**Self-driving mist disinfection robot: product brief**

**Who needs it, and why**
- Hospitals and temporary wards disinfect rooms between patients. Staff should not have to walk through the mist.
- The robot follows a mapped route and fills the room with disinfectant mist.
- The spraying unit comes off, so the driving unit can work and charge without it.

**Volume and price**
- 100 a year, as a mid-priced machine.

**Targets**
- Carries 16 litres of water-based peroxide disinfectant.
- Mists at least 2 litres an hour in droplets under 10 microns, released at least 1.2 m above the floor.
- Runs 2 hours on a charge. Finds its charger alone and refills within 6 hours.
- Travels at 1.2 m/s or more between rooms.
- At most 550 mm wide, 850 mm long and 1,550 mm high.
- At most 125 kg with a full tank.

**Floors**
- Climbs, descends and parks on 1:12 ramps.
- Crosses 10 mm door sills from rest, forwards and backwards, with a full tank.

**Handling**
- One person fits or removes the spraying unit without lifting it and without tools.
- Disinfectant is poured in by hand at no more than 1 m above the floor.
- Staff can push the robot aside if it stops in a corridor.
- An emergency stop is within reach with or without the spraying unit.

**Knocks**
- 150 N backwards on the highest part of the driving unit.
- 100 N downwards on the operating screen.

**Environment**
- Indoors, among people, wiped down daily. Mist settles on every surface, and liquid will be spilt while filling.
- No loose cables or hoses outside.

# The design

**Getting 56 kg aboard without lifting it**

I start with mass. My budget is 84 kg dry and 100 kg with 16 litres. Adding up the parts gives a heavier estimate, near 95 kg dry and 111 kg filled, so I size by that until the first robot is weighed. The spraying module is about 40 kg of it, or 56 kg filled. Nobody can put that on a deck by hand.

Towing it as a trolley fails on length: behind a 580 mm base, 850 mm leaves 270. Less 43 mm of castor swing at each end, its wheels stand 184 mm apart, and uncoupled it tips at 550 × 92 / 1,150 = 44 N, pushed at 1.15 m. So the module gets its own castered stand, is wheeled over the base, and the base picks it up.

The legs could pass beside the base or at its ends. Beside a 470 mm base, each castor needs 43 mm of swing either side of its stem: 470 + 4 × 43 = 642 mm, against 550 allowed. I put the legs at the ends, 682 mm apart, and roll the stand on sideways from the left. A neck with the cameras stands at the front of the base, so the stand's upper tubes reach forward only on its left. The price is that each front leg hides 6 to 7 degrees of the front scanner's view (22 mm at 206 mm on the left, a little more on the right, where the tube bends).

Two headed studs run into a slotted rail behind the deck, and its closed end stops the module over two tapered pins. The deck rises 32 mm. The first 12 mm brings it up to the module and the last 20 mm takes the castors off the floor. The same lift brings the stud heads under the rail and a toe under a hook on the neck, with 1 mm of play. Lowered, the pins pass 3 mm below the stand plate.

Module and deck come to under 66 kg, or 650 N. One self-locking 1,500 N actuator lifts them, and four 16 mm rods in 70 mm bushes keep the deck level. The filled module's weight acts less than 100 mm behind the actuator: at most 550 N × 0.1 m = 55 N·m, or 14 N·m a bush. A person leaning on the screen pushes the other way.

**Keeping the tyres loaded**

Two driven wheels turn the robot on the spot, and castors at both ends steady it. With everything rigid, a ramp would hang the wheels in the air. Springs set for a full tank would be wrong for an empty one. I use a rocker on each side, from drive wheel to front castor. Its pivot is 72 mm from the axle and 151 mm from the castor, so the wheel takes about 151/223, or 68%, of the pivot's load, full or empty.

At the crest or foot of a 1:12 ramp the tyre must move 223 × 212 / 435 / 12 = 9 mm, and 10 mm with the castors trailing outward. The stops allow 14 mm down and 12 mm up.

Filled, I estimate 377 N on the rear castors, 481 N on the wheels and 227 N on the front castors. A 10 mm sill decides the rear castor size. With 50 mm wheels it asks 377 × 20/15 = 503 N. With 80 mm wheels it asks 377 × 26.5/30 = 333 N. Peak thrust is 2 × 15 N·m / 0.085 m = 353 N, so the rear gets 80 mm castors. The front ones stay at 50 mm, needing 303 N.

A ramp asks 90 N, plus about 20 N of rolling drag, against 165 N continuous thrust. Each wheel has a 1.25 N·m motor behind a 10:1 reducer rated 20 N·m, and the driver limits the wheel to 7 N·m rated and 15 N·m peak. The outer of two 6004 bearings carries 240 × 29/20 = 348 N, and a sideways skid at friction 0.7 adds 168 × 85/20 = 714 N. Its static rating is about 5 kN. A spring-applied 1 N·m brake on each rotor gives 2 × 10 / 0.085 = 235 N for parking.

**Fog from a tank that empties**

Pressure nozzles wet the room. Ultrasonic discs at 1.7 MHz should give water droplets of about 3 microns, so I buy a ten-disc atomizer. It wants steady liquid cover, and 16 litres make the tank's level fall about 160 mm. The discs therefore can't sit in the tank. They hang in a separate chamber above it. A 1.5 l/min pump overfeeds the chamber, and an overflow pipe holds 30 mm over the atomizer and returns the rest. The heavy tank stays low.

A blower pushes the mist past a baffle, up a 47 mm bore and out of four outlets. The head's floor falls to the riser, so condensate runs back. Filling is through a side hatch into a hopper, and a drip pan under the tank empties behind the base.

Wetted parts are mostly HDPE, PP, 316 stainless, FKM and silicone. The head adds an ABS cap and a painted nylon floor, which need a soak test.

**Shapes for a hundred a year**

Injection tools would not pay back at this volume. The chassis is welded laser-cut steel and the stand is bent steel tube. The hood is 2 mm aluminium to save weight high up. The large covers are vacuum-formed ABS with 3 degrees of draft, and the skirt is four panels. The neck, camera head and screen housing are printed in nylon, where many bosses and rebates meet. Motor kits, reducers, brakes, castors, actuator, battery, scanners and pump are bought.

Skirt panels carry no wiring. Switches and breakers sit on aluminium frames behind them, so a side panel comes off with four screws and a wheel comes out through the frame's arch. The battery slides out to the rear after six screws, with the module still aboard.

Cables run inside. The leads to the deck have a free run that swings with the lift, and cross the gap under it in two nylon sleeves. A floating connector feeds the module, live only when a switch reports it seated. Sliding contacts behind the neck put the module's stop button in series with the base's two.

I build the drives on the bench and fit them to the chassis, then add electronics, upper plate, top cover and deck. The deck's leads are plugged in through its window before the service lid closes. Battery and skirt go on last. On the module, tank and chamber go in before the hood comes down over them.

**Against the brief**

- Volume and price: the processes suit 100 a year; not costed.
- 16 litres: met. The level then stands about 4 mm below the fill and overflow pipes.
- Mist rate and droplet size: to be tested.
- Release height: met, 1.32 m at the lowest edge of the outlets.
- Two hours: not shown. When new, 25.6 V × 35 Ah / 420 W = 2.1 h, but the units' rated powers alone add up to about 396 W, which leaves 24 W for converter losses and driving. A 7% loss of capacity uses up the margin, so the battery must be larger; its size follows from the real draw, which is to be tested.
- Charging: rear contacts and a docking sensor are fitted. 35 Ah at 10 A is 3.5 h, and I expect about 4.5 h with the taper; to be tested, and worked out again for the larger battery.
- Speed: met, 170 rpm on a 170 mm wheel is 1.5 m/s.
- Size: met. 472 mm wide over the recess flanges, or 489 with the hatch key in; up to 768 long with the stand's castors swung out; 1,376 high.
- Mass: met, 100 kg by budget and 111 by the parts estimate; to be weighed.
- Ramps: thrust and brakes are enough, but the clearance isn't shown. With the tyres at the foot of a ramp, the nose has tilted up 11.4 mm, and the stand's front castors, if turned forwards, have 20 + 11.4 − 347/12 = 2.5 mm. On legs 3 mm longer they would brush the slope. Weld tolerances and the squeeze of the deck's cushions can use that up, so the lift needs a longer stroke. Reversing onto one leaves about 5 mm under the rear ones. Both are to be tested, and worked out again for the longer base asked for below.
- Sills: forwards just possible on a dry floor, since grip at friction 0.7 is 337 N against 333; to be tested. Missed backwards with a full tank: I estimate 383 N, so it needs a run-up. Backward thrust, with the pivots 55 mm up and the front castors trailing 246 mm from the axle, also takes 383 × 55/246 = 86 N off the tyres, which leaves at most 0.7 × (481 − 86) = 277 N of grip. The rear castors must stand further back, where they carry less: with 80 mm I estimate 290 N against 330 N of grip. The front ones then ask about 350 of the 353 N peak thrust, and a floor damp with mist may not grip that well, so they must be larger too. Their size is to be worked out, and both are to be tested.
- Fitting the module: met; it rolls on and the deck lifts it. Off the base, though, the empty module tips sideways at about 392 × 161 / 1,150 = 55 N, pushed at 1.15 m. Its legs must stand wider; how far is still open.
- Filling height: met, the hatch's sill is at 831 mm.
- Pushing aside: met while the battery has charge, missed once it is flat, because the key switch needs 24 V to free the brakes. They also need a hand release, reached from outside, that opens the stop loop. How it gets to brakes that swing with the arms is to be worked out.
- Emergency stops: met. The module's button is 1,060 mm up. Without the module, the button on the base's side would be out of reach for anyone standing, only 161 mm above the floor, so the left end of the camera head has another in the same loop, 647 mm up.
- Among people: not shown. The scanners can stop the drives only through the computer, so person detection that acts on the stop loop must be added. Following a mapped route and keeping the mist off people are to be tested.
- 150 N on the camera head: the neck's steel spine sees 150 × 400 / 362 = 166 MPa against 235 MPa yield. The spine holds but bends about 15 mm, the plate under it twists too, and without the module the driving unit comes close to tipping backwards; to be tested. Its rear castors must stand further back, as for the sills; whether that distance is enough is to be worked out once the base is weighed. Base and stand grow with them, by 82 mm at most within the 850, and the pan's spout and the drain valve must still empty behind the base.
- 100 N on the screen: met, about 100 N on each upper mounting screw. Round its insert that is 100 / (π × 5 × 6) = 1.1 MPa of shear, where printed nylon takes over 20.
- Wiping and spills: leaks in the module drain to the pan, but its vents and the lift's openings under the deck let some mist in. Both bare circuit boards must be coated against it; to be tested.
- Loose cables and hoses: met. Bare, the deck's leads would cross 57 mm of open gap when it is raised. The two sleeves are 62 mm long, hang from the deck and dip through the top cover, so they need no folds to fit under the lowered deck. The short leads to its safety edge and strip are tied to its underside, within the rim.

Two weak spots lie outside the targets. With an empty tank I estimate that a side push of 130 to 150 N at 1.15 m tips the robot. Hard braking forwards then leaves only about 10 N on the rear castors. Wheels and castors must move outwards in a wider skirt, for which 550 mm leaves 78, or 39 a side, and that adds at most 932 N × 0.039 / 1.15 = 32 N; how far is to be worked out. Against hard braking, the drivers brake at no more than the rated 7 N·m a wheel, or 165 N. From 1.5 m/s the full robot then stops in 111 × 1.5² / (2 × 165) = 0.76 m on the level, and in 1.7 m down a ramp, where 90 N of the 165 only holds its weight. At an emergency stop the rotor brakes still take hold with 235 N. How they can do so more gently and yet park on a ramp is to be worked out. Both spots stay first on the test list.

The model that follows doesn't have these changes yet: the longer base with its rear castors further back, the larger front castors, the longer lift stroke, the larger battery, the wider stand, the person detection, the coated boards, the brakes' hand release, the wheels and castors further out, and the gentler rotor brakes. All of them are needed before release.

design.py (build123d, millimetres) builds the pieces and their assembly, and ends with product, the parts list, where each made piece names the folder of its shop programs. Its other words: bodies: what moves as one, the first standing still; joins: how the copies of a body hold; joints: a tree, each at 0 in the pose drawn; stops: copies that meet at the end of a range; couples: gears, screws, belts and cables; followers: pushed along until they touch; rolls: how it runs on the floor; cables: drawn only; order: each copy with the way it comes from, and how far; show: about six seconds of the product at work; along: threaded on before the wire is fixed; carries: the load of its use; yearly: how many are made in a year; spec: the ratings, loads, sizes and flows of such a product; drives: what moves each axis; tools: tool points with their payload. Part 1 of 6:

FILE: design.py
"""Split-type mist disinfection robot: a driving base with a lifting deck, and a mist module on its own castered stand."""

import math
from functools import cache

from build123d import *


# Sizes are in the robot's own frame, which STANCE turns: its front is -y, left and right are as seen from the front.
# Covers and frames are drawn at their heights over the floor, with the deck raised.

SIDES = (1, -1)
CLEAR = {3: 3.4, 4: 4.5, 5: 5.5, 6: 6.6, 8: 9}  # clearance holes
NUT_HOLE = {4: 5.4, 5: 6.4, 6: 8.7}  # holes for self-clinching nuts
PITCH = {3: 0.5, 4: 0.7, 5: 0.8, 6: 1, 8: 1.25, 10: 1.5}


def both(*points):
    """Each point and its twin on the other side of the middle."""
    return [(s * a, b) for a, b in points for s in SIDES]


def grid(centre, a, b):
    """The corners of a rectangle a by b."""
    return [(centre[0] + i * a / 2, centre[1] + j * b / 2) for j in SIDES for i in SIDES]


def ring_of(pcd, count, start=0):
    return [(pcd / 2 * cos(start + k * 360 / count), pcd / 2 * sin(start + k * 360 / count)) for k in range(count)]


def sin(angle):
    return math.sin(math.radians(angle))


def cos(angle):
    return math.cos(math.radians(angle))


def tan(angle):
    return math.tan(math.radians(angle))


# ---- Base covers
BASE_X, BASE_Y, BASE_R = 235, 290, 65  # half width, half length, corner
CORNER = (BASE_X - BASE_R, BASE_R - BASE_Y)  # centre of the front right corner
COVER_T, FILM, BOND = 3, 0.1, 0.2  # formed wall; adhesive film on it; glue line on the skirt
SKIRT_Z, SKIRT_TOP, CREASE_Z, CREASE_H, CREASE_R = 37, 200, 104, 6, 15
UPPER_DRAFT, CREASE_SLOPE, LOWER_DRAFT, SKIRT_EDGE = 3, 20, 3, 10
WHEEL_BAY, WHEEL_BAY_Y, CASTOR_BAY, REAR_CASTOR_BAY, BAY_DEEP = (430, 220), -15, 102, 128, 8  # openings underneath
SKIRT_SEAM, SKIRT_LIP = 150, 276  # four unwired panels meet beside the corner pads; the inner edge of the end panels
SKIRT_RIB, SKIRT_RIB_Z = (280, 14, 6), 196  # along the rim of each end panel
SEAM_TONGUE, SEAM_TONGUE_Z = (36, 30, COVER_T), 132  # on the front panel, behind the corners of the side panels
PEG_Y, PEG_Z, PEG_D, PEG_HOLE = 120, 66, 10, 16  # the foot of a side panel plugs into two grommets
NOSE_BRACKET_T, NOSE_BRACKET_FIX = 8, (-262, -232)  # the front panel hangs on the electronics tray
PAD_T, PAD_Z, PAD_H, PAD_W, PAD_R = 2, 74, 56, 100, 22  # grey corner pads
NOSE_Z, NOSE_W, NOSE_H = 170, 70, 28  # front sensor window
NOSE_EYE_X, NOSE_HOLE = 18, 20  # holes behind it
PORT_Y, PORT_Z, PORT_W, PORT_H = -134, 164, 108, 46  # switch recess
STOP_PORT_Y, STOP_PORT_Z, STOP_PORT_W, STOP_PORT_H = 152, 161, 88, 58  # white recess round the base's stop button
SERVICE_Y, SERVICE_W, SERVICE_PITCH = 132, 128, 28  # two recesses in the left wall: three breakers at the rear, three controls in front
PORT_FIX, STOP_PORT_FIX, SERVICE_FIX = [(0, 10), (0, -10)], both((26, 0)), both((49, 0))  # the side panels' screws, in the floors of the recesses
PORT_SAW_D = 100  # a disc cuts the openings behind both flanges: its centre, the height and its run
PORT_CUTS = [((252, PORT_Y, PORT_Z), PORT_H - 5, 10), ((263, STOP_PORT_Y, STOP_PORT_Z), STOP_PORT_H - 5, 4)]
SERVICE_CUTS = [((-252, s * SERVICE_Y, PORT_Z), PORT_H - 5, 30) for s in SIDES]
SWITCH_X, SWITCH_D, CHARGE_D, CONTROL_D, BREAKER_D = 26, 19, 16, 16, 12
BREAKER_DEEP, CONTROL_DEEP, SWITCH_DEEP, CHARGE_DEEP = 43, 20, 16, 14
CONTACT_X, CONTACT_Z, CONTACT_D = 122, 153, 26  # charging contacts, on each side of the battery
CONTACT_SHANK, CONTACT_FLAT, CONTACT_L, CONTACT_STUD = 12, 5, 28, 16  # the flatted shank reaches through its block; M6 stud
CONTACT_BLOCK, CONTACT_BOSS, CONTACT_SPIGOT = (30, 78), 28, 22
CONTACT_BLOCK_FIX, REAR_SKIRT_FIX = [(0, 22), (0, -22)], [(0, 33), (0, -33)]
BAND_IN, BAND_T, BAND_GAP = 2, 3, 0.5
RING_Z, RING_T, RING_W = 241, 10, 24  # grey ring that carries both bands
RING_POSTS = grid((0, 0), 392, 120)
LENS_Z, LENS_H, LENS_W, LENS_OFF = 221, 22, 104, 14  # yellow corner lenses
LAMP_FROM, LAMP_TO, LAMP_H = 5, 60, 14  # opening behind a lens, degrees from the end face
DARK_FROM, DARK_TO = 10, 50  # dark corner of the light band
TOP_Z, TOP_H, TOP_EDGE = 295, 28, 22
TOP_FACE = TOP_Z + TOP_H
TOP_POSTS = both((186, -165), (186, 215))
INSET_X, INSET_FRONT, INSET_REAR, INSET_R, INSET_T = 202, -188, 264, 20, 2  # black panel
SERVICE_WAYS = [((0, -118), (170, 124)), ((0, 160), (288, 190))]  # under the panel, over the power board and over the rear scanner
HAND_WAY_Y, HAND_WAY, SERVICE_LID = -100, (170, 88), (206, 100)  # in the panel, under the deck's window: a hand reaches the power board
LID_POSTS = both((94, HAND_WAY_Y))
SPOTS, SPOT_W, SPOT_L = both((122, -211)), 16, 32  # small dark windows
NECK_HOLE, NECK_HOLE_Y = (126, 32), -250

# ---- Neck and camera head
PRINT_T, PANE_T = 3, 2
NECK_W, NECK_FRONT, NECK_BACK, NECK_R = 126, -283, -232, 15
NECK_FOOT, NECK_TOP = 308, 606
NECK_FLARE = [(NECK_FOOT, 27, 8, 10), (325, 15, 5.5, 6), (345, 7, 3, 3), (370, 2.5, 1, 1), (395, 0.5, 0.2, 0.2), (410, 0, 0, 0)]  # z; growth at sides, front and back
DEPTH_Z, DEPTH_W, DEPTH_H = 571, 82, 52
SLOT_Z, SLOT_W, SLOT_H = 528, 76, 14
SONAR_Z, SONAR_X, SONAR_D = 488, 16, 14
SPEAKER_Z, SPEAKER_D = 432, 36
FACE_Z, FACE_W, FACE_H, FACE_Y, FACE_DEEP = 647, 262, 82, -290, 60
EYE_X, EYE_D, EYE_SEAT, EYE_BORE, EYE_H = 91, 66, 58, 20, 3
VISOR_W, VISOR_H = 254, 74
BROW_W, BROW_L, BROW_Y = 180, 16, -266
EAR_Y, EAR_Z, EAR_D = -246, 630, 8  # microphone ports
FACE_SEAM_Y, FACE_SEAM = -254, (1, 0.6)  # the seam round the head: width, depth
FACE_STOP_Y, FACE_STOP_D, FACE_STOP_T = -253, 24, 6  # flat boss on the head's left end, for a stop button
SPINE_W, SPINE_Y, SPINE_T, SPINE_R, SPINE_HEEL, SPINE_TOP = 96, -238, 5, 8, -192, 668
SPINE_FEET, NECK_FIX, HOOK_FIX, FACE_FIX = both((38, -224), (38, -200)), [(0, 543)], both((10, 464)), both((30, FACE_Z))
SENSOR_DEEP, SENSOR_FIX = 35, 22
SENSOR_ROWS = (DEPTH_Z, SLOT_Z, SONAR_Z, SPEAKER_Z)

# ---- Chassis
PLATE_T, FLOOR_Z, FLOOR_X, FLOOR_FRONT = 4, 70, 156, -256
FLOOR_TOP = FLOOR_Z + PLATE_T
FLOOR_NOSE_X, FLOOR_STEP_Y, FLOOR_TAIL_X, FLOOR_TAIL_Y = 135, 188, 107, 160  # narrow between the castors
FLOOR_RIB, FLOOR_RIB_Y = (308, 24), -108  # under the floor by the pivots
DRIVE_SLOT, DRIVE_SLOT_FRONT, KEEL_X = 52, -48, 20
WEB_X, WEB_T, WEB_Y, WEB_FLANGE, ARCH_Z = 100, 3, 215, 24, 146
WEB_WINDOW, WEB_WINDOW_Z = (140, 56), 226
SCAN_WINDOW, SCAN_WINDOW_Y, SCAN_Z = (82, 30), 166, 232  # the rear scanner looks through the webs to both sides
UPPER_Z, UPPER_X, UPPER_Y = 281, 206, 272
UPPER_TOP = UPPER_Z + PLATE_T
UPPER_FIX = both((118, -205), (118, 0), (118, 205))
FRONT_CASTORS, REAR_CASTORS = both((170, -223)), both((157, 212))  # in the corners of the skirt: on the swing arms, and on seats of the chassis
CASTOR_D, CASTOR_PLATE, CASTOR_FIX, CASTOR_TRAIL, CASTOR_H = 50, 60, 48, 23, 70
REAR_CASTOR_D, REAR_CASTOR_TRAIL, REAR_CASTOR_H = 80, 20, 100  # large enough to be pulled up a step of 10 from rest
FRONT_CASTOR_HOLES, REAR_CASTOR_HOLES = ([p for c in pair for p in grid(c, CASTOR_FIX, CASTOR_FIX)] for pair in (FRONT_CASTORS, REAR_CASTORS))
SEAT_X, SEAT_FRONT = 190, 178
TAIL_Y, TAIL_TOP, TAIL_WAY = 265, 214, 199  # the tail plate: a portal that carries the rear castors' seats and the charging contacts
SIDE_X, SIDE_Y, SIDE_T, SIDE_Z, SIDE_TOP, SIDE_ARCH = 211, 222, 3, 50, 198, 95  # side frames: they carry the controls, and back the skirt's rim and foot
SIDE_POSTS, SIDE_POST_L = both((62, 181), (205, 126)), SIDE_X - SIDE_T - WEB_X - WEB_T
WELL_FRONT, WELL_W, WELL_Z, WELL_TOP, SHEET_T = 73, 184, 43, 88, 2  # open to the rear: the battery slides out between the stand's legs
BATTERY_W, BATTERY_L, BATTERY_H, FOAM_T, FOAM_FREE = 176, 186, 150, 4, 6
BATTERY_Z = WELL_Z + SHEET_T
BATTERY_TOP = BATTERY_Z + BATTERY_H
SOCKET_Y, SOCKET, SOCKET_NOSE, SOCKET_Z = 62, (60, 18, 44), (44, 22, 16), 104  # the pack plugs itself in as it slides home
SOCKET_FIX = both((36, SOCKET_Y))
CLAMP_W, CLAMP_X, CLAMP_Z, CLAMP_H = 60, 108, 88, 28
CLAMP_FIX = both((CLAMP_X, CLAMP_Z))
UPPER_WAY_Y, UPPER_WAY = 165, 184  # the rear scanner hangs through the upper plate
TRAY_Z, TRAY_T, TRAY_FRONT, TRAY_REAR, TRAY_FIX_Z, TRAY_FIX = 160, 3, -276, -78, 145, (-190, -100)
TRAY_X = WEB_X - 0.3  # it slides in between the coated webs
BRIDGE_Z, BRIDGE_W, BRIDGE_H = 149, 96, 25

# ---- Base electrics
COMPUTER_Y, COMPUTER = -145, (150, 120, 48)
COMPUTER_FIX = grid((0, COMPUTER_Y), 166, 90)
SCANNER_Y, SCANNER_W, SCANNER_H = -226, 50, 70
SCANNER_FIX = both((20, SCANNER_Y))
REAR_SCANNER_Y = 230
REAR_SCANNER_FIX, HANGER_FIX = [(x, REAR_SCANNER_Y) for x, _ in SCANNER_FIX], both((104, REAR_SCANNER_Y))
NOSE_FIX = both((20, -266))
BOARD_T, BOARD_POST = 1.6, 8
POWER_BOARD_Y, POWER_BOARD, POWER_BOARD_FIX = -138, (170, 110), grid((0, 0), 160, 100)
POWER_SOCKETS = {
    "computer": (-62, -47), "left lamp": (-40, -47), "drop": (0, -47), "right lamp": (40, -47), "lights": (62, -47),
    "contactor": (-66, 47), "left brake": (-44, 47), "inertial": (-22, 47), "lift": (0, 47), "deck": (22, 47), "right brake": (44, 47), "seat": (66, 47),
    "left driver": (-74, 0), "right driver": (74, 0), "supply": (74, -25), "edge": (74, 25),
    "release": (-74, 22), "lift switch": (-65, 22), "stop": (50, 22), "safety": (58, 21), "docking": (66, 22),
    "dock": (20, -47), "strip": (-55, 47), "module relay": (55, 47), "head stop": (-51, -47),
}
DRIVER_Y, DRIVER_Z, DRIVER, DRIVER_PITCH = -146, 202, (100, 76, 32), 110
RELAY_Y, RELAY_Z, BOX_PITCH = 134, 102, 54  # safety relay on the right frame, contactor on the left
MODULE_RELAY_Y, MODULE_RELAY_Z, MODULE_RELAY, MODULE_RELAY_PITCH = 202, 162, 28, 40
DOCKING, DOCKING_Z = (40, 12, 14), 207  # the docking sensor looks through the black band
WAY_D, WAY_BORE = 30, 22  # holes for cables, and their grommets
INERTIAL_AT, AERIAL_AT, TRAY_WAY = (-70, 15), (-140, -245), 67
EAR_T = 2

# ---- Wheel drive, by stations along the axle from the middle of the base
TRACK, WHEEL_D, WHEEL_W, RIM_D, RIM_BORE = 380, 170, 45, 150, 138
AXLE_Z, WHEEL_IN = WHEEL_D / 2, (TRACK - WHEEL_W) / 2
HUB_WASHER_T = 4
HUB_AT, HUB_L, SPOKE_HOLES, SPOKE_D = 191, 16, ring_of(92, 6, 30), 24
DRIVE_D, DRIVE_BOLTS, RATIO = 90, ring_of(80, 4, 45), 10
ARM_X, ARM_T, ARM_R = 159, 6, 8
HOUSING_AT, HOUSING_D, HOUSING_L, HOUSING_LIP = 153, 54, 37, 36
WHEEL_BEARING, WHEEL_BEARING_AT = (20, 42, 12), (155, 175)  # 6004
SHAFT_AT, STUB_D, STUB_L, COLLAR_D, CLIP_GROOVE = 137, 14, 14.5, 26, (19, 1.3)  # DIN 471
HUB_KEY, STUB_KEY = (6, 12, 3.5), (5, 12, 3)  # width, length, depth in the shaft: DIN 6885
HUB_KEY_AT, STUB_KEY_AT = 198.5, 144
REDUCER_AT, PILOT_L, LIP_D = 123, 2, 22
MOTOR_AT, STATOR_AT, STATOR_D, STACK_L, AIR_D, ROTOR_BORE = 77, 88, 70, 18, 51, 40
SHAFT_FIT, HOUSING_FIT, WAVE_T = 0.01, 0.01, 0.6  # k5 journals, M7 seats; the wave spring behind the floating bearing
SLOTS, POLES = 18, 20
ROTOR_BEARING, ROTOR_BEARING_AT = (10, 26, 8), (71, 112)  # 6000
ROTOR_AT, ROTOR_END, TAIL_D, FLAT = 28, 135, 8, 3.2
SHIELD_AT, LEAD_AT, LEAD_D = 69, (0, 31), 6
BRAKE_AT, BRAKE_D, BRAKE_BOLTS = 40, 56, ring_of(48, 3, 30)
ENCODER_AT, ENCODER_D = 26, 38

# ---- Suspension
# Each swing arm is a rocker from a drive wheel to a front castor, so that the wheels' load grows with the payload

PIVOT_Y, PIVOT_Z, PIVOT_D, BUSH_D, BUSH_FLANGE = -72, 55, 16, 18, 24
SWING = (-5.7, 4.8)  # degrees between the buffers: the tyre goes 14 under the castors' line and 12 over it; a ramp of 5 degrees takes 9.4
BLOCK_X, BLOCK_L, BLOCK_W, BLOCK_H, BLOCK_FIX, BLOCK_THREAD = 115, 39, 46, 29, grid((0, 0), 20, 30), 18
BLOCK_Z = FLOOR_Z - BLOCK_H
PIN_AT, PIN_SPIGOT = 109, 14
STOP_X, STOP_Y, TAB_Z, TAB_W = 134, 72, 100, 36
BUFFER_D, BUFFER_H, BUMP_Z, STOP_BOLT_L = 17, 5, 113, 60

# ---- Deck and lift
DECK_X, DECK_FRONT, DECK_REAR, DECK_R, DECK_EDGE = 226, -212, 256, 45, 8
DECK_Z, DECK_INSET = 382, 9  # underside of the plate, and how far its edge lies inside the cover's
DECK_TOP = DECK_Z + PLATE_T
DECK_FACE = DECK_TOP + COVER_T
DECK_RIM = DECK_Z + 0.5
LIFT = 32
RODS, ROD_D, ROD_L, GUIDE_D, GUIDE_L, GUIDE_FIX = both((160, -105), (160, 178)), 16, 170, 28, 70, 19
GUIDE_HOLES = [(x, y + s * GUIDE_FIX) for x, y in RODS for s in SIDES]
JACK_Z, JACK_SHUT, JACK_EYE, JACK_HOLE = 170, 156, 20, 64
CRANK_Z, CRANK_KEY = 22, 6  # the actuator's hand drive, over its lower eye: a hexagon key reaches it through the battery's bay
CLEVIS_GAP, CLEVIS_W, CLEVIS_PIN, CLEVIS_GRIP = 21, 24, 18, 27.5
JACK_TOP = JACK_Z + JACK_SHUT + LIFT
CLEVIS_FOOT, CLEVIS_FIX = (56, CLEVIS_W, DECK_Z - JACK_TOP - CLEVIS_PIN), both((22, 0))  # screwed to the deck from above
CUSHIONS, CUSHION_D = both((182, -176), (182, 218)), 30
PINS, PIN_D, PIN_H, PIN_CONE, PIN_THREAD = both((150, -178)), 16, 20, 6, 11
LINK_Y, DECK_WINDOWS = -170, ((-152, -35), (45, 205))
LINK_AT, LINK, LINK_FIX = (0, LINK_Y), (56, 22), both((36, LINK_Y))  # deck connector
LINK_H, LINK_GAP, LINK_BACK = 9.5, 1.5, 14  # the socket's height, the gap between the housings, the plug's potted back
RIB_T, RIB_H, RIB_Y, BEAM_X, BEAM_FRONT, BEAM_REAR = 6, 14, 25, 140, -165, 225
EDGE_IN, EDGE_W, EDGE_H = 1, 20, 18  # the safety edge is the deck's whole lower rim
STRIP_IN, STRIP_W, STRIP_T, STRIP_WAY, STRIP_HOLE = 10, 10, 3, (-60, -182), 14  # a switching strip on the cover stops the raising
SEATED_AT, LINK_HOLE = (60, LINK_Y), 20
SLEEVE_D, SLEEVE_BORE, SLEEVE_L, SLEEVE_FLANGE = 24, 21, 62, (32, 2)  # round the leads, from the deck down through the top cover

# ---- Module dock
# The module is wheeled on from the left. Two studs under it run into a slotted rail behind the deck, whose closed end stops it over the pins.
# The lift then raises the studs' heads under the rail and a toe under a hook on the neck, which hold the module down.

DOCK_Y, DOCK_Z, DOCK_TOP, DOCK_W, DOCK_LEFT, DOCK_RIGHT = 276, 325, 361.5, 34, -185, 150
DOCK_SLOT, DOCK_MOUTH, DOCK_MOUTH_X, DOCK_PLAY = 15, 48, -228, 1
STUDS, STUD_D, STUD_SPIGOT, STUD_HEAD, STUD_HEAD_T = both((130, DOCK_Y)), 14, 10, 26, 3  # the rail's posts stand under them
STUD_Z = DOCK_TOP - PLATE_T - DOCK_PLAY
DOCK_POST_HOLE = 14
HOOK_W, HOOK_T, HOOK_Y, TOE_Y = 50, 3, -212, -226
CHEEK_Z, CHEEK_L = 387, 13  # the toe rises between the hook's cheeks, which keep fingers out
# Behind the neck, spring pins meet upright tracks on the module as it is wheeled home, so that its stop button works over the whole lift
WIPER_Z, WIPER_X, WIPER, WIPER_LEAD = 508, -20, (48, 21, 40), 24
WIPER_FIX = both((10, WIPER_Z))
TRACKS, TRACKS_AT, LEAD_HOLE = (14, 23, 60), (-27, 518), 10
TRACKS_FIX = [(TRACKS_AT[0], TRACKS_AT[1] + s * 14) for s in SIDES]
TRACKS_Y, TRACKS_PITCH = -218, (10, 30)  # two rows of two wide tracks: the pins stay on them while module and neck sway
TRACKS_RISE = 10  # both halves stand above their screws, so that the lowered tracks pass over the hook

# ---- Stand
TUBE_D, TUBE_T, TUBE_R = 22, 1.5, 60
LEG_X, LEG_FRONT, LEG_REAR, LEG_Z, PLUG_FLANGE = 178, -330, 352, 102, 5
LADDER_X, LADDER_END, BAR_Z, RUNG_Z = -88, -115, 229, 384
STAND_Z, STAND_T, STAND_X = 397, 3, 200
BOX_Z = STAND_Z + STAND_T
RAIL_Z = BOX_Z + TUBE_D / 2
RUNG_Y = LEG_FRONT + TUBE_R - math.sqrt(TUBE_R**2 - (RUNG_Z - RAIL_Z + TUBE_R) ** 2)
LEGS = [(-LEG_X, LEG_FRONT), (LEG_X, LEG_FRONT), (-LEG_X, LEG_REAR), (LEG_X, LEG_REAR)]
STEM_TRAIL, STEM_H, STEM_TURNS = 17, 77, (205, 115, 90, 90)
STAND_CLEAR = LEG_Z - PLUG_FLANGE - STEM_H  # of its castors over the floor

# ---- Box
BOX_X, BOX_FRONT, BOX_REAR, BOX_TOP, BOX_R, ROOF_T = 228, -205, 321, 1170, 35, 3
WALL_X = BOX_X - SHEET_T
RETURN_X, DOOR_X = 193, 223  # rear flanges, which clear the frame, and the door that joins both
SEAM_Z, SEAM_GAP, SEAM_TURN, SEAM_R = 562, 1.5, 45, 10
GROOVE_Z, VALANCE_Z, VALANCE_STEP, VALANCE_R = 478, 408, -158, 25
VALANCE_FIX = [(y, 487) for y in (-140, 78, 296)]
VENT_Y, VENT_Z, VENT_PITCH, VENT_ROW, VENT_W, VENT_L, VENT_COLUMNS = -82, 735, 13, 40, 9, 31, 13
HATCH_Y, HATCH_Z, HATCH_W, HATCH_H = 111, 955, 154, 248
HINGE_X, HINGE_Z, HATCH_LIP, HATCH_OPEN, HINGE_D = 220, 843, 20, 118, 5
LOCK_Z, LOCK_D = 1060, 16
HATCH_STOPS, HATCH_STOP_W, LUG_T, LUG_BORE = (-57, 57), 28, 5, 4.98
MAT, MAT_T, MAT_R = (175, 300), 6, 5
BUTTON_Y, BUTTON_Z, BUTTON_D, BUTTON_HOLE = 84, 1135, 44, 38
FRONT_FIX = both((158, 478))
FRAME_FIX, RETURN_FIX = both((158, 600), (158, 860), (158, 1120)), both((208, 600), (208, 1120))  # the door's screws
DOOR_FIX = FRAME_FIX + RETURN_FIX
STOP_AT, STOP_HOLE = (-90, 1060), 22.3  # stop button in the rear door
FRAME_X, FRAME_LIP, FRONT_FRAME_TOP, REAR_FRAME_TOP, FRAME_NOTCH = 190, 22, 1085, 1162, 430
SHELF_Z, SHELF_X, SHELF_WAY = 680, 132, (60, -165)

# ---- Screen
SCREEN_AT, SCREEN_TILT = (0, -272, 1163), 20
SCREEN_W, SCREEN_H, SCREEN_R, BEZEL_T, BACK_T = 274, 174, 30, 14, 14
GLASS_W, GLASS_H, GLASS_T, LCD_W, LCD_H, LCD_UP = 232, 144, 3, 196, 110, 8
BEZEL_FIX = grid((0, 0), 244, 112)
POD_W, POD_Z, POD_H, POD_WAY = 104, 1134, 60, 20
POD_FIX = grid((0, POD_Z), 75, 35)  # VESA 75 x 35, M4

# ---- Mist head
HEAD_Y, HEAD_Z, HEAD_W, HEAD_L, HEAD_R = 150, 1274, 240, 312, 14
RIM_H, RIM_DRAFT, CAP_H, CAP_SIDE, CAP_END = 15, 3, 58, 30, 20
WAIST_W, WAIST_L, WAIST_R, FLARE_LONG = 60, 68, 7, 1.4
FLARE = [(-12, -1), (0, 0), (25, 2.5), (45, 7), (65, 17), (82, 33), (95, 52), (104, 72)]  # height, growth at each side; the forming tool starts below the box's top
TRUMPET_FIX, TRUMPET_FLANGE = grid((0, 0), 42, 48), (208, 274)
CAP_FIX = both((110, -136), (110, 0), (110, 136)) + [(0, 146), (0, -146)]
HEAD_FLOOR_T, SEAL_T, SOCKET_L, LEDGE_W, LEDGE_T = 6, 2, 18, 15, 6
SEAL_FREE = 3  # closed-cell foam, squeezed by a third against hard stops
OUTLET_X, OUTLET_Y, OUTLET_H, OUTLET_TILT = 100, 46, 47, 45
OUTLET_D, OUTLET_BORE, OUTLET_L, OUTLET_IN = 40, 26, 20, 14
MAST_Y, MAST_W, MAST_H, MAST_T, SNIFFER_D = -42, 40, 44, 14, 16

# ---- Mist system
PAN_X, PAN_FRONT, PAN_REAR, PAN_H, PAN_T = 142, -98, 312, 16, 2
SPOUT_AT, SPOUT_D, SPOUT_L = (-100, 300), 12, 14  # the pan empties behind the base
TANK_W, TANK_FRONT, TANK_REAR, TANK_H, TANK_R, TANK_T = 274, -92, 284, 215, 12, 4
SUMP_L, SUMP_H, BEARERS, BEARER_T = 44, 26, (-60, 70, 200), 10  # the floor lies on bearers, and empties into a sump at the rear
PAN_Z = BOX_Z + FILM
TANK_Z = PAN_Z + PAN_T
TANK_TOP = TANK_Z + TANK_H
STRAPS, STRAP_W, STRAP_X, WET_T = (25, 190), 25, 158, 1.5
FILL_AT, FILL_D, FILL_FIX = (98, HATCH_Y), 38, [(114, HATCH_Y + s * 92) for s in SIDES]
HOPPER_BACK, HOPPER_KNEE, HOPPER_LIP, HOPPER_W, HOPPER_Z, HOPPER_TOP, HOPPER_T = 58, 130, 219, 160, 770, 824, 1  # under the sill of the hatch
PLUG_RING, PLUG_RING_AT, PLUG_ROOT = (30, 2.5), -8, 30.6
SUCTION_AT, GAUGE_AT, RETURN_AT, RETURN_D = (-64, -35), (-85, 110), (0, -42), 22
DRAIN_X, DRAIN_Z, DRAIN_L, DRAIN_SEAL, G_HALF = 60, 434, 36, 1.7, (20.955, 1.814)  # G1/2, on a washer squeezed from 2
CELL_X, CELL_FRONT, CELL_REAR, CELL_TOP, CELL_LIP, FOOT_T = 50, -60, 298, 840, 18, 3
CELL_Z = SHELF_Z + FOOT_T
WEEP_Z = CELL_Z + 6
CELL_FEET, CELL_FOOT_X = (10, 235), 80
LID_Z = CELL_TOP + PLATE_T + SEAL_T
LID_TOP = LID_Z + PLATE_T
LID_FIX = both(*[(61, y) for y in (-45, 37, 119, 201, 283)]) + [(0, CELL_FRONT - 10), (0, CELL_REAR + 10)]
FOGGER, FOGGER_Y, FOGGER_Z, COVER_DEPTH = (69, 273.4, 47), 121, CELL_Z + 13, 30  # ten-disc atomizer; liquid over it
FOGGER_FIX = grid((0, FOGGER_Y), 24, 245)
RISER_D, RISER_Z, RISER_TOP, LID_STUB_L, DUCT_D, DUCT_LAP = 50, 1132, 1269, 28, 56, 20  # a hose joins the lid's stub to the head's riser
# With that hose off, the lid rises 157 and leaves by the rear door, with atomizer and blower on it
BLOWER_Y, BLOWER_THROAT, BLOWER_D, BLOWER_H = 25, (27, 44), 97, 66
BLOWER_FIX = grid((0, BLOWER_Y), 44, 64)
GLAND_Y, FLOAT_Y = 222, 279
PUMP_X, PUMP_Y, FEED_X, FEED_Z, HOSE_BORE, HOSE_D = -48, -140, -32, SHELF_Z + 30, 8, 12
PUMP_FIX = grid((PUMP_X, PUMP_Y), 70, 36)
CONVERTER_Z, CONVERTER, CONVERTER_FIX = 860, (130, 110, 42), grid((0, 860), 146, 80)
MIST_BOARD_Z, MIST_BOARD, MIST_BOARD_FIX = 1000, (140, 100), grid((0, 0), 130, 90)
MIST_SOCKETS = {
    "supply": (-46, -41), "converter": (-20, -41), "pump": (25, -41), "level": (48, -41), "float": (-61, 0), "blower": (61, 0),
    "start": (-48, 41), "glow": (-24, 41), "screen": (0, 41), "gas": (24, 41), "bus": (-61, 22),
}


# ======================================================================== Planes, sketches and common features

UP, DOWN, FRONT, REAR, RIGHT, LEFT = (0, 0, 1), (0, 0, -1), (0, -1, 0), (0, 1, 0), (1, 0, 0), (-1, 0, 0)
ON_FLOOR = (Align.CENTER, Align.CENTER, Align.MIN)


def level(z):
    return Plane.XY.offset(z)


def across(y):
    """The plane (x, z) at y, facing the front."""
    return Plane.XZ.offset(-y)


def along(x):
    """The plane (y, z) at x, facing +x."""
    return Plane.YZ.offset(x)


def at(point, way=UP):
    """Stands a piece's z axis on a point, pointing that way."""
    return Location(Plane(point, z_dir=way))


def span(a0, a1, b0, b1, r=0, mode=Mode.ADD):
    """A rectangle between limits, in the open sketch."""
    with Locations(((a0 + a1) / 2, (b0 + b1) / 2)):
        if r:
            RectangleRounded(abs(a1 - a0), abs(b1 - b0), r, mode=mode)
        else:
            Rectangle(abs(a1 - a0), abs(b1 - b0), mode=mode)


def block(x0, x1, y0, y1, z0, z1, mode=Mode.ADD):
    """A box between limits, in the open part."""
    with Locations(((x0 + x1) / 2, (y0 + y1) / 2, (z0 + z1) / 2)):
        Box(abs(x1 - x0), abs(y1 - y0), abs(z1 - z0), mode=mode)


def bosses(d, points, height, plane=Plane.XY, mode=Mode.ADD):
    """Round bosses that stand on a plane."""
    with Locations(*[plane.location * Pos(a, b, height / 2) for a, b in points]):
        Cylinder(d / 2, abs(height), mode=mode)


def holes(d, points, depth, plane=Plane.XY):
    """Round holes from a plane; a negative depth goes in against its normal."""
    bosses(d, points, depth, plane, Mode.SUBTRACT)


def circles(d, points):
    """Round holes in the open sketch."""
    with Locations(*points):
        Circle(d / 2, mode=Mode.SUBTRACT)


def tapped(size, points, depth, plane):
    """Blind tapped holes into the face on that plane, with the tap drill's run-out and point."""
    core, run = (size - PITCH[size]) / 2, depth + 2.5 * PITCH[size]
    with BuildPart() as hole:
        revolve(profile((0, 0), (size / 2, 0), (size / 2, -depth), (core, -depth), (core, -run), (0, -run - core / tan(59))))
    with Locations(*[plane.location * Pos(a, b) for a, b in points]):
        add(hole.part, mode=Mode.SUBTRACT)


def profile(*corners):
    """Half section of a turned piece from (radius, z) corners; a third number chamfers the corner."""
    points = []
    for k, (r, z, *size) in enumerate(corners):
        here = Vector(r, z)
        others = [Vector(corners[j % len(corners)][:2]) for j in (k - 1, k + 1)]
        points += [here + (other - here).normalized() * size[0] for other in others] if size else [here]
    with BuildSketch(Plane.XZ) as section:
        with BuildLine():
            Polyline(*points, close=True)
        make_face()
    return section.sketch


def bent(plane, points, t, r=None):
    """Section of bent sheet: the points follow one face, the metal lies to their left, r is each bend's inside radius."""
    points = [Vector(p) for p in points]
    ways = [(b - a).normalized() for a, b in zip(points, points[1:])]
    lefts = [Vector(-w.Y, w.X) for w in ways]
    mitres = [lefts[0], *[(a + b) / (1 + a.dot(b)) for a, b in zip(lefts, lefts[1:])], lefts[-1]]
    other = [p + m * t for p, m in zip(points, mitres)]
    radii = r if isinstance(r, list) else [r or t] * (len(points) - 2)
    to_left = [a.cross(b).Z > 0 for a, b in zip(ways, ways[1:])]
    with BuildSketch(plane) as section:
        with BuildLine():
            FilletPolyline(*points, radius=[r + t * left for r, left in zip(radii, to_left)])
            FilletPolyline(*other, radius=[r + t * (not left) for r, left in zip(radii, to_left)])
            Line(points[0], other[0])
            Line(points[-1], other[-1])
        make_face()
    return section.sketch


def outline(z, inset=0):
    """The base seen from above."""
    with BuildSketch(level(z)) as plan:
        RectangleRounded(2 * (BASE_X - inset), 2 * (BASE_Y - inset), BASE_R - inset)
    return plan.sketch


def corner_point(turn, reach=2 * BASE_R, centre=CORNER):
    """A point seen from a front right corner's centre, so many degrees from straight ahead."""
    return centre[0] + reach * sin(turn), centre[1] - reach * cos(turn)


def region(z, *corners):
    with BuildSketch(level(z)) as plan:
        with BuildLine():
            Polyline(*corners, close=True)
        make_face()
    return plan.sketch


def mirrored(part):
    with BuildPart() as other:
        mirror(part, Plane.YZ)
    return other.part


def bent_tube(d, wall, radius, *corners):
    with BuildPart() as tube:
        with BuildLine() as path:
            FilletPolyline(*corners, radius=radius) if len(corners) > 2 else Line(*corners)
        with BuildSketch(Plane(corners[0], z_dir=Vector(corners[1]) - Vector(corners[0]))):
            Circle(d / 2)
            Circle(d / 2 - wall, mode=Mode.SUBTRACT)
        sweep(path=path.wire())
    return tube.part


def sleeve(outside, bore, length):
    with BuildPart() as ring:
        Cylinder(outside / 2, length, align=ON_FLOOR)
        Hole(bore / 2)
    return ring.part


def pane(w, h, t=PANE_T):
    """A round-ended window."""
    with BuildPart() as window:
        with BuildSketch():
            SlotOverall(w, h)
        extrude(amount=t)
    return window.part


def slab(w, l, h, r=0):
    with BuildPart() as piece:
        with BuildSketch():
            span(-w / 2, w / 2, -l / 2, l / 2, r)
        extrude(amount=h)
    return piece.part


def skirt_wall(way, sideways, z):
    """The plane that touches the skirt's upper wall from outside: x runs level, y up the wall."""
    way = Vector(way)
    reach = (BASE_X if way.X else BASE_Y) - (SKIRT_TOP - z) * tan(UPPER_DRAFT)
    origin = way * reach + (Vector(0, sideways, z) if way.X else Vector(sideways, 0, z))
    return Plane(origin, x_dir=Vector(UP).cross(way), z_dir=way * cos(UPPER_DRAFT) - Vector(UP) * sin(UPPER_DRAFT))


def side_seat(s, y, z):
    """The outer face of a side frame: x runs level, y upward."""
    return Plane((s * SIDE_X, y, z), x_dir=(0, s, 0), z_dir=(s, 0, 0))


def seen_from(own, plane):
    """A plane in the coordinates of a piece that stands on another."""
    return Plane(own.location.inverse() * plane.location)


DIAGONAL = Plane((*CORNER, 0), x_dir=(1, 1, 0), z_dir=(1, -1, 0))  # looks out of the front right corner
NOSE_PLANE, PORT_PLANE = skirt_wall(FRONT, 0, NOSE_Z), skirt_wall(RIGHT, PORT_Y, PORT_Z)
STOP_PORT_PLANE = skirt_wall(RIGHT, STOP_PORT_Y, STOP_PORT_Z)
SERVICE_PLANES = [skirt_wall(LEFT, s * SERVICE_Y, PORT_Z) for s in SIDES]
CONTACT_PLANES = [skirt_wall(REAR, s * CONTACT_X, CONTACT_Z) for s in SIDES]
CONTACT_RISE = (CONTACT_PLANES[0].origin.Y - TAIL_Y) * tan(UPPER_DRAFT)  # of a contact's axis, from the wall to the tail plate
CONTACT_SEATS = [Plane((s * CONTACT_X, TAIL_Y, CONTACT_Z + CONTACT_RISE), x_dir=LEFT, z_dir=REAR) for s in SIDES]
PORT_SEAT, STOP_SEAT = side_seat(1, PORT_Y, PORT_Z), side_seat(1, STOP_PORT_Y, STOP_PORT_Z)
BREAKER_SEAT, CONTROL_SEAT = (side_seat(-1, s * SERVICE_Y, PORT_Z) for s in SIDES)
SERVICE_ROW = [(k * SERVICE_PITCH, 0) for k in (1, 0, -1)]
RELAY_SEATS, MODULE_RELAY_SEAT = [side_seat(s, RELAY_Y, RELAY_Z) for s in SIDES], side_seat(-1, MODULE_RELAY_Y, MODULE_RELAY_Z)
RELAY_FIX, MODULE_RELAY_FIX = both((BOX_PITCH / 2, 0)), [(0, s * MODULE_RELAY_PITCH / 2) for s in SIDES]
SCREEN_PLANE = Plane(SCREEN_AT, x_dir=RIGHT, z_dir=(0, -cos(SCREEN_TILT), sin(SCREEN_TILT)))
OUTLETS = [at((s * OUTLET_X, t * OUTLET_Y, OUTLET_H), (s * sin(OUTLET_TILT), 0, cos(OUTLET_TILT))) for s in SIDES for t in SIDES]


# ======================================================================== Base covers


@cache
def skirt_body(inset):
    """The skirt's outer form, less inset all round."""
    crease = (SKIRT_TOP - CREASE_Z - CREASE_H) * tan(UPPER_DRAFT) + inset
    with BuildPart() as body:
        extrude(outline(SKIRT_TOP, inset), CREASE_Z + CREASE_H - SKIRT_TOP, taper=UPPER_DRAFT)
        extrude(outline(CREASE_Z + CREASE_H, crease), -CREASE_H, taper=CREASE_SLOPE)
        extrude(outline(CREASE_Z, crease + CREASE_H * tan(CREASE_SLOPE)), SKIRT_Z + inset - CREASE_Z, taper=LOWER_DRAFT)
        fillet(body.edges().group_by(Axis.Z)[0], SKIRT_EDGE - inset)
        fillet(body.edges().filter_by_position(Axis.Z, CREASE_Z + CREASE_H - 0.1, CREASE_Z + CREASE_H + 0.1), CREASE_R - inset)
    return body.part


@cache
def skirt_tub():
    """The tub that the four panels make up."""
    with BuildPart() as tub:
        add(skirt_body(0))
        add(skirt_body(COVER_T), mode=Mode.SUBTRACT)
        with BuildSketch(level(SKIRT_Z)):
            with Locations((0, WHEEL_BAY_Y)):
                RectangleRounded(*WHEEL_BAY, 12)
        extrude(amount=BAY_DEEP, mode=Mode.SUBTRACT)
        holes(CASTOR_BAY, both(CORNER), BAY_DEEP, level(SKIRT_Z))
        holes(REAR_CASTOR_BAY, REAR_CASTORS, BAY_DEEP, level(SKIRT_Z))
    return tub.part


def side_skirt(s, cuts):
    with BuildPart() as panel:
        add(skirt_tub())
        block(s * (SKIRT_SEAM + BAND_GAP), s * 2 * BASE_X, -2 * BASE_Y, 2 * BASE_Y, 0, RING_Z, Mode.INTERSECT)
        for (x, y, z), height, run in cuts:
            with BuildSketch(level(z)):
                with Locations((x, y)):
                    SlotCenterToCenter(run, PORT_SAW_D, rotation=90)
            extrude(amount=height / 2, both=True, mode=Mode.SUBTRACT)
    return panel.part


def end_skirt(s):
    with BuildPart() as panel:
        add(skirt_tub())
        block(-SKIRT_SEAM, SKIRT_SEAM, s * SKIRT_LIP, s * 2 * BASE_Y, 0, RING_Z, Mode.INTERSECT)
    return panel.part


@cache
def make_right_skirt():
    return side_skirt(1, PORT_CUTS)


@cache
def make_left_skirt():
    return side_skirt(-1, SERVICE_CUTS)


@cache
def make_front_skirt():
    with BuildPart() as panel:
        add(end_skirt(-1))
        holes(NOSE_HOLE, both((NOSE_EYE_X, 0)), -8, NOSE_PLANE.offset(1))
    return panel.part


REAR_SKIRT_HOLES = [(CONTACT_BOSS + 2, [(0, 0)]), (CLEAR[4], REAR_SKIRT_FIX)]


@cache
def make_rear_skirt():
    """The battery's door."""
    with BuildPart() as panel:
        add(end_skirt(1))
        for plane in CONTACT_PLANES:
            for d, points in REAR_SKIRT_HOLES:
                holes(d, points, -8, plane.offset(1))
    return panel.part


@cache
def make_skirt_rib():
    return slab(*SKIRT_RIB)


@cache
def make_seam_tongue():
    return slab(*SEAM_TONGUE, 3)


@cache
def make_skirt_peg():
    """Its shoulder bears on a grommet in the side frame, and its bulb holds behind it."""
    with BuildPart() as peg:
        r, back = PEG_D / 2, -SIDE_T - 4
        with BuildPart(mode=Mode.PRIVATE) as blank:
            revolve(profile((0, back - 6), (r - 2, back - 6), (r + 0.5, back - 1.5), (r, back), (r, 3), (r + 4, 3), (r + 9, 15), (0, 15)))
        with Locations(side_seat(1, 0, PEG_Z)):
            add(blank.part)
        add(skirt_body(COVER_T), mode=Mode.INTERSECT)
    return peg.part


@cache
def make_nose_bracket():
    with BuildPart() as bracket:
        heel, toe, top, low = NOSE_BRACKET_FIX[1] + 10, 6 - SKIRT_LIP, SKIRT_RIB_Z - 4, FLOOR_Z - 10
        with BuildSketch(Plane.YZ):
            Polygon((-BASE_Y, low), (toe, low), (heel, TRAY_FIX_Z - 10), (heel, TRAY_FIX_Z + 10), (toe, top), (-BASE_Y, top), align=None)
            circles(CLEAR[5], [(y, TRAY_FIX_Z) for y in NOSE_BRACKET_FIX])
        extrude(amount=NOSE_BRACKET_T)
        add(skirt_body(COVER_T), mode=Mode.INTERSECT)
    return bracket.part


@cache
def make_corner_pad():
    with BuildPart() as pad:
        with BuildSketch(DIAGONAL):
            with Locations((0, PAD_Z)):
                RectangleRounded(PAD_W, PAD_H, PAD_R)
        extrude(amount=2 * BASE_R)
        add(skirt_body(-PAD_T), mode=Mode.INTERSECT)
        add(skirt_body(-BOND), mode=Mode.SUBTRACT)
    return pad.part


@cache
def make_nose_window():
    return pane(NOSE_W, NOSE_H)


def recess(w, h, flange, floor, fixings):
    """A cup that is bonded into the skirt by its flange, and screwed to the side frame by its floor."""
    with BuildPart() as cup:
        with BuildSketch(level(BOND)):
            RectangleRounded(w, h, 5)
        extrude(amount=1.2)
        for wall, mode in ((0, Mode.ADD), (PANE_T, Mode.SUBTRACT)):
            with BuildPart(mode=mode):
                with BuildSketch(level(BOND + 1.2)):
                    RectangleRounded(w - 2 * flange - 2 * wall, h - 6 - 2 * wall, 5 - wall)
                extrude(amount=SIDE_X - BASE_X - 6)
                split(bisect_by=floor.offset(wall))
        holes(CLEAR[4], fixings, PANE_T, floor)
    return cup.part


@cache
def make_switch_pocket():
    with BuildPart() as pocket:
        floor = seen_from(PORT_PLANE, PORT_SEAT)
        add(recess(PORT_W, PORT_H, 5, floor, PORT_FIX))
        holes(SWITCH_D + 6, both((SWITCH_X, 0)), PANE_T, floor)
    return pocket.part


@cache
def make_stop_pocket():
    with BuildPart() as pocket:
        floor = seen_from(STOP_PORT_PLANE, STOP_SEAT)
        add(recess(STOP_PORT_W, STOP_PORT_H, 7, floor, STOP_PORT_FIX))
        holes(32, [(0, 0)], PANE_T, floor)  # it passes over the button's head
    return pocket.part


@cache
def make_service_pocket():
    with BuildPart() as pocket:
        floor = seen_from(SERVICE_PLANES[0], BREAKER_SEAT)
        add(recess(SERVICE_W, PORT_H, 5, floor, SERVICE_FIX))
        holes(CONTROL_D + 6, SERVICE_ROW, PANE_T, floor)
    return pocket.part


@cache
def make_contact_block():
    """Insulates a charging contact from the tail plate, keeps it from turning, and takes the rear panel's screws."""
    with BuildPart() as holder:
        seat, through = seen_from(CONTACT_PLANES[0], CONTACT_SEATS[0]), FILM - CONTACT_L
        with BuildSketch(level(-COVER_T)):
            RectangleRounded(*CONTACT_BLOCK, 4)
        extrude(amount=-CONTACT_L)
        split(bisect_by=seat)
        bosses(CONTACT_BOSS, [(0, 0)], -COVER_T)
        bosses(CONTACT_SPIGOT, [(0, 0)], through)
        with BuildSketch():
            Circle(CONTACT_SHANK / 2 + 0.2)
            span(CONTACT_FLAT + 0.2, CONTACT_SHANK, -CONTACT_SHANK, CONTACT_SHANK, mode=Mode.SUBTRACT)
        extrude(amount=through, mode=Mode.SUBTRACT)
        holes(CLEAR[4], CONTACT_BLOCK_FIX, CONTACT_L, seat)
        holes(8.5, CONTACT_BLOCK_FIX, CONTACT_L, seat.offset(2 * PRINT_T))
        holes(5, REAR_SKIRT_FIX, -9, level(-COVER_T))  # heat-set inserts
    return holder.part


CONTACT_RELIEF = (-CONTACT_L - 1.5, -CONTACT_L)


@cache
def make_charging_contact():
    """Washer and first nut seat on its shoulder, and the lug lies between two nuts: no plastic is in the clamp."""
    with BuildPart() as contact:
        r, (run, shoulder), end = CONTACT_SHANK / 2, CONTACT_RELIEF, -CONTACT_L - CONTACT_STUD
        revolve(profile((0, 3), (CONTACT_D / 2, 3, 1), (CONTACT_D / 2, 0), (r, 0), (r, shoulder, 0.3), (2.3, shoulder), (2.3, run), (3, run), (3, end, 0.6), (0, end)))  # M6 stud
        block(CONTACT_FLAT, CONTACT_SHANK, -r, r, shoulder, 0, Mode.SUBTRACT)
    return contact.part

def band(z0, z1, *corners):
    """A length of hot-bent band: what of the whole hoop lies within the corners."""
    with BuildPart() as strip:
        extrude(outline(z0, BAND_IN), z1 - z0)
        extrude(outline(z0, BAND_IN + BAND_T), z1 - z0, mode=Mode.SUBTRACT)
        extrude(region(z0, *corners), z1 - z0, dir=UP, mode=Mode.INTERSECT)
    return strip.part


def black_band():
    far = BASE_Y + 10
    return band(SKIRT_TOP + BAND_GAP, RING_Z, (-far, -far), (far, -far), (far, -BAND_GAP / 2), (-far, -BAND_GAP / 2))


@cache
def make_front_band():
    with BuildPart() as strip:
        add(black_band())
        for s in SIDES:
            sector = [(s * x, y) for x, y in (CORNER, corner_point(LAMP_FROM), corner_point(LAMP_TO))]
            extrude(region(LENS_Z - LAMP_H / 2, *sector), LAMP_H, dir=UP, mode=Mode.SUBTRACT)
    return strip.part


@cache
def make_rear_band():
    return black_band()


@cache
def make_right_lens():
    with BuildPart() as lens:
        with BuildSketch(Plane((*CORNER, LENS_Z), x_dir=(cos(45 - LENS_OFF), sin(45 - LENS_OFF), 0), z_dir=(sin(45 - LENS_OFF), -cos(45 - LENS_OFF), 0))):
            SlotOverall(LENS_W, LENS_H)
        extrude(amount=2 * BASE_R)
        extrude(outline(SKIRT_TOP), RING_Z - SKIRT_TOP, mode=Mode.INTERSECT)
        extrude(outline(SKIRT_TOP, BAND_IN), RING_Z - SKIRT_TOP, mode=Mode.SUBTRACT)
    return lens.part


@cache
def make_left_lens():
    return mirrored(make_right_lens())


LIGHT_Z = (RING_Z + RING_T, TOP_Z - BAND_GAP)


@cache
def make_end_light():
    x, y = corner_point(DARK_FROM - 0.3)
    return band(*LIGHT_Z, CORNER, (x, y), (-x, y), (-CORNER[0], CORNER[1]))


@cache
def make_side_light():
    x, y = corner_point(DARK_TO + 0.3)
    return band(*LIGHT_Z, CORNER, (x, y), (x, -y), (CORNER[0], -CORNER[1]))


@cache
def make_dark_corner():
    return band(*LIGHT_Z, CORNER, corner_point(DARK_FROM), corner_point(DARK_TO))


@cache
def make_band_ring():
    with BuildPart() as ring:
        with BuildSketch():
            RectangleRounded(2 * BASE_X, 2 * BASE_Y, BASE_R)
            RectangleRounded(2 * (BASE_X - RING_W), 2 * (BASE_Y - RING_W), BASE_R - RING_W, mode=Mode.SUBTRACT)
            with Locations(*[(x + math.copysign(6, x), y) for x, y in RING_POSTS]):
                SlotOverall(40, 28)
        extrude(amount=RING_T)
        holes(CLEAR[4], RING_POSTS, RING_T)
    return ring.part


@cache
def top_body(inset):
    with BuildPart() as body:
        extrude(outline(TOP_Z, inset), TOP_H - inset, taper=LOWER_DRAFT)
        fillet(body.edges().group_by(Axis.Z)[-1], TOP_EDGE - inset)
    return body.part


def lift_openings(z, depth):
    """Ways for rods, actuator, lead sleeves and fixing screws through the top cover and its panel."""
    holes(SLEEVE_D + 4, [LINK_AT, SEATED_AT], depth, level(z))
    holes(ROD_D + 6, RODS, depth, level(z))
    holes(JACK_HOLE, [(0, 0)], depth, level(z))
    holes(CLEAR[4], TOP_POSTS + LID_POSTS, depth, level(z))


@cache
def make_top_cover():
    with BuildPart() as cover:
        add(top_body(0))
        add(top_body(COVER_T), mode=Mode.SUBTRACT)
        lift_openings(TOP_FACE, -COVER_T)
        holes(DOCK_POST_HOLE, STUDS, -TOP_H / 2, level(TOP_FACE))
        with BuildSketch(level(TOP_FACE)):
            with Locations((0, NECK_HOLE_Y)):
                RectangleRounded(*NECK_HOLE, 5)
            for centre, size in SERVICE_WAYS:
                with Locations(centre):
                    RectangleRounded(*size, 10)
        extrude(amount=-COVER_T - 1, mode=Mode.SUBTRACT)
    return cover.part


@cache
def make_top_panel():
    with BuildPart() as panel:
        with BuildSketch():
            span(-INSET_X, INSET_X, INSET_FRONT, INSET_REAR, INSET_R)
            span(-BASE_X, DOCK_RIGHT + 10, DOCK_Y - DOCK_W / 2 - 2, BASE_Y, 5, Mode.SUBTRACT)  # clear of the dock rail
            with Locations((0, HAND_WAY_Y)):
                RectangleRounded(*HAND_WAY, 10, mode=Mode.SUBTRACT)
        extrude(amount=INSET_T)
        lift_openings(0, INSET_T)
    return panel.part


@cache
def make_service_lid():
    """It comes out through the deck's window."""
    with BuildPart() as lid:
        add(slab(*SERVICE_LID, INSET_T, 10))
        holes(CLEAR[4], [(x, 0) for x, _ in LID_POSTS], INSET_T)
    return lid.part


@cache
def make_spot_window():
    return slab(SPOT_W, SPOT_L, PANE_T, 3)


# ======================================================================== Neck and camera head


def neck_body(inset):
    with BuildPart() as body:
        for z, side, front, back in NECK_FLARE:
            with BuildSketch(level(z)):
                half = NECK_W / 2 + side - inset
                span(-half, half, NECK_FRONT - front + inset, NECK_BACK + back - inset, NECK_R - inset)
        loft()
        extrude(body.faces().sort_by(Axis.Z)[-1], NECK_TOP - NECK_FLARE[-1][0], dir=UP)
    return body.part


def glazed(plane, w, h, lap):
    """A round-ended opening with a rebate for its window."""
    for less, depth in ((-0.8, PANE_T), (2 * lap, PRINT_T + 1)):
        with BuildSketch(plane) as opening:
            SlotOverall(w - less, h - less)
        extrude(opening.sketch, -depth, mode=Mode.SUBTRACT)


DEPTH_PLANE, SLOT_PLANE = (across(NECK_FRONT).shift_origin((0, NECK_FRONT, z)) for z in (DEPTH_Z, SLOT_Z))
VISOR_PLANE = across(FACE_Y).shift_origin((0, FACE_Y, FACE_Z))
BROW_PLANE = Plane((0, BROW_Y, FACE_Z + FACE_H / 2))
FACE_STOP_SEAT = Plane((-FACE_W / 2 - 0.5, FACE_STOP_Y, FACE_Z), x_dir=FRONT, z_dir=LEFT)


@cache
def make_neck():
    with BuildPart() as neck:
        add(neck_body(0))
        add(neck_body(PRINT_T), mode=Mode.SUBTRACT)
        add(top_body(-0.3), mode=Mode.SUBTRACT)
        glazed(DEPTH_PLANE, DEPTH_W, DEPTH_H, 3)
        glazed(SLOT_PLANE, SLOT_W, SLOT_H, 2)
        front = across(NECK_FRONT)
        holes(SONAR_D, both((SONAR_X, SONAR_Z)), -PRINT_T, front)
        holes(SPEAKER_D, [(0, SPEAKER_Z)], -1, front)
        holes(2, [(x, SPEAKER_Z + z) for x, z in [(0, 0), *ring_of(13, 6), *ring_of(26, 12)]], -PRINT_T, front)
        back = across(SPINE_Y)
        bosses(14, NECK_FIX + HOOK_FIX + WIPER_FIX, SPINE_Y - NECK_BACK + 1, back)
        holes(CLEAR[4], NECK_FIX + HOOK_FIX + WIPER_FIX, -12, back)
        holes(LEAD_HOLE, [(WIPER_LEAD, WIPER_Z)], -12, back)
    return neck.part


@cache
def make_depth_window():
    return pane(DEPTH_W, DEPTH_H)


@cache
def make_slot_window():
    return pane(SLOT_W, SLOT_H)
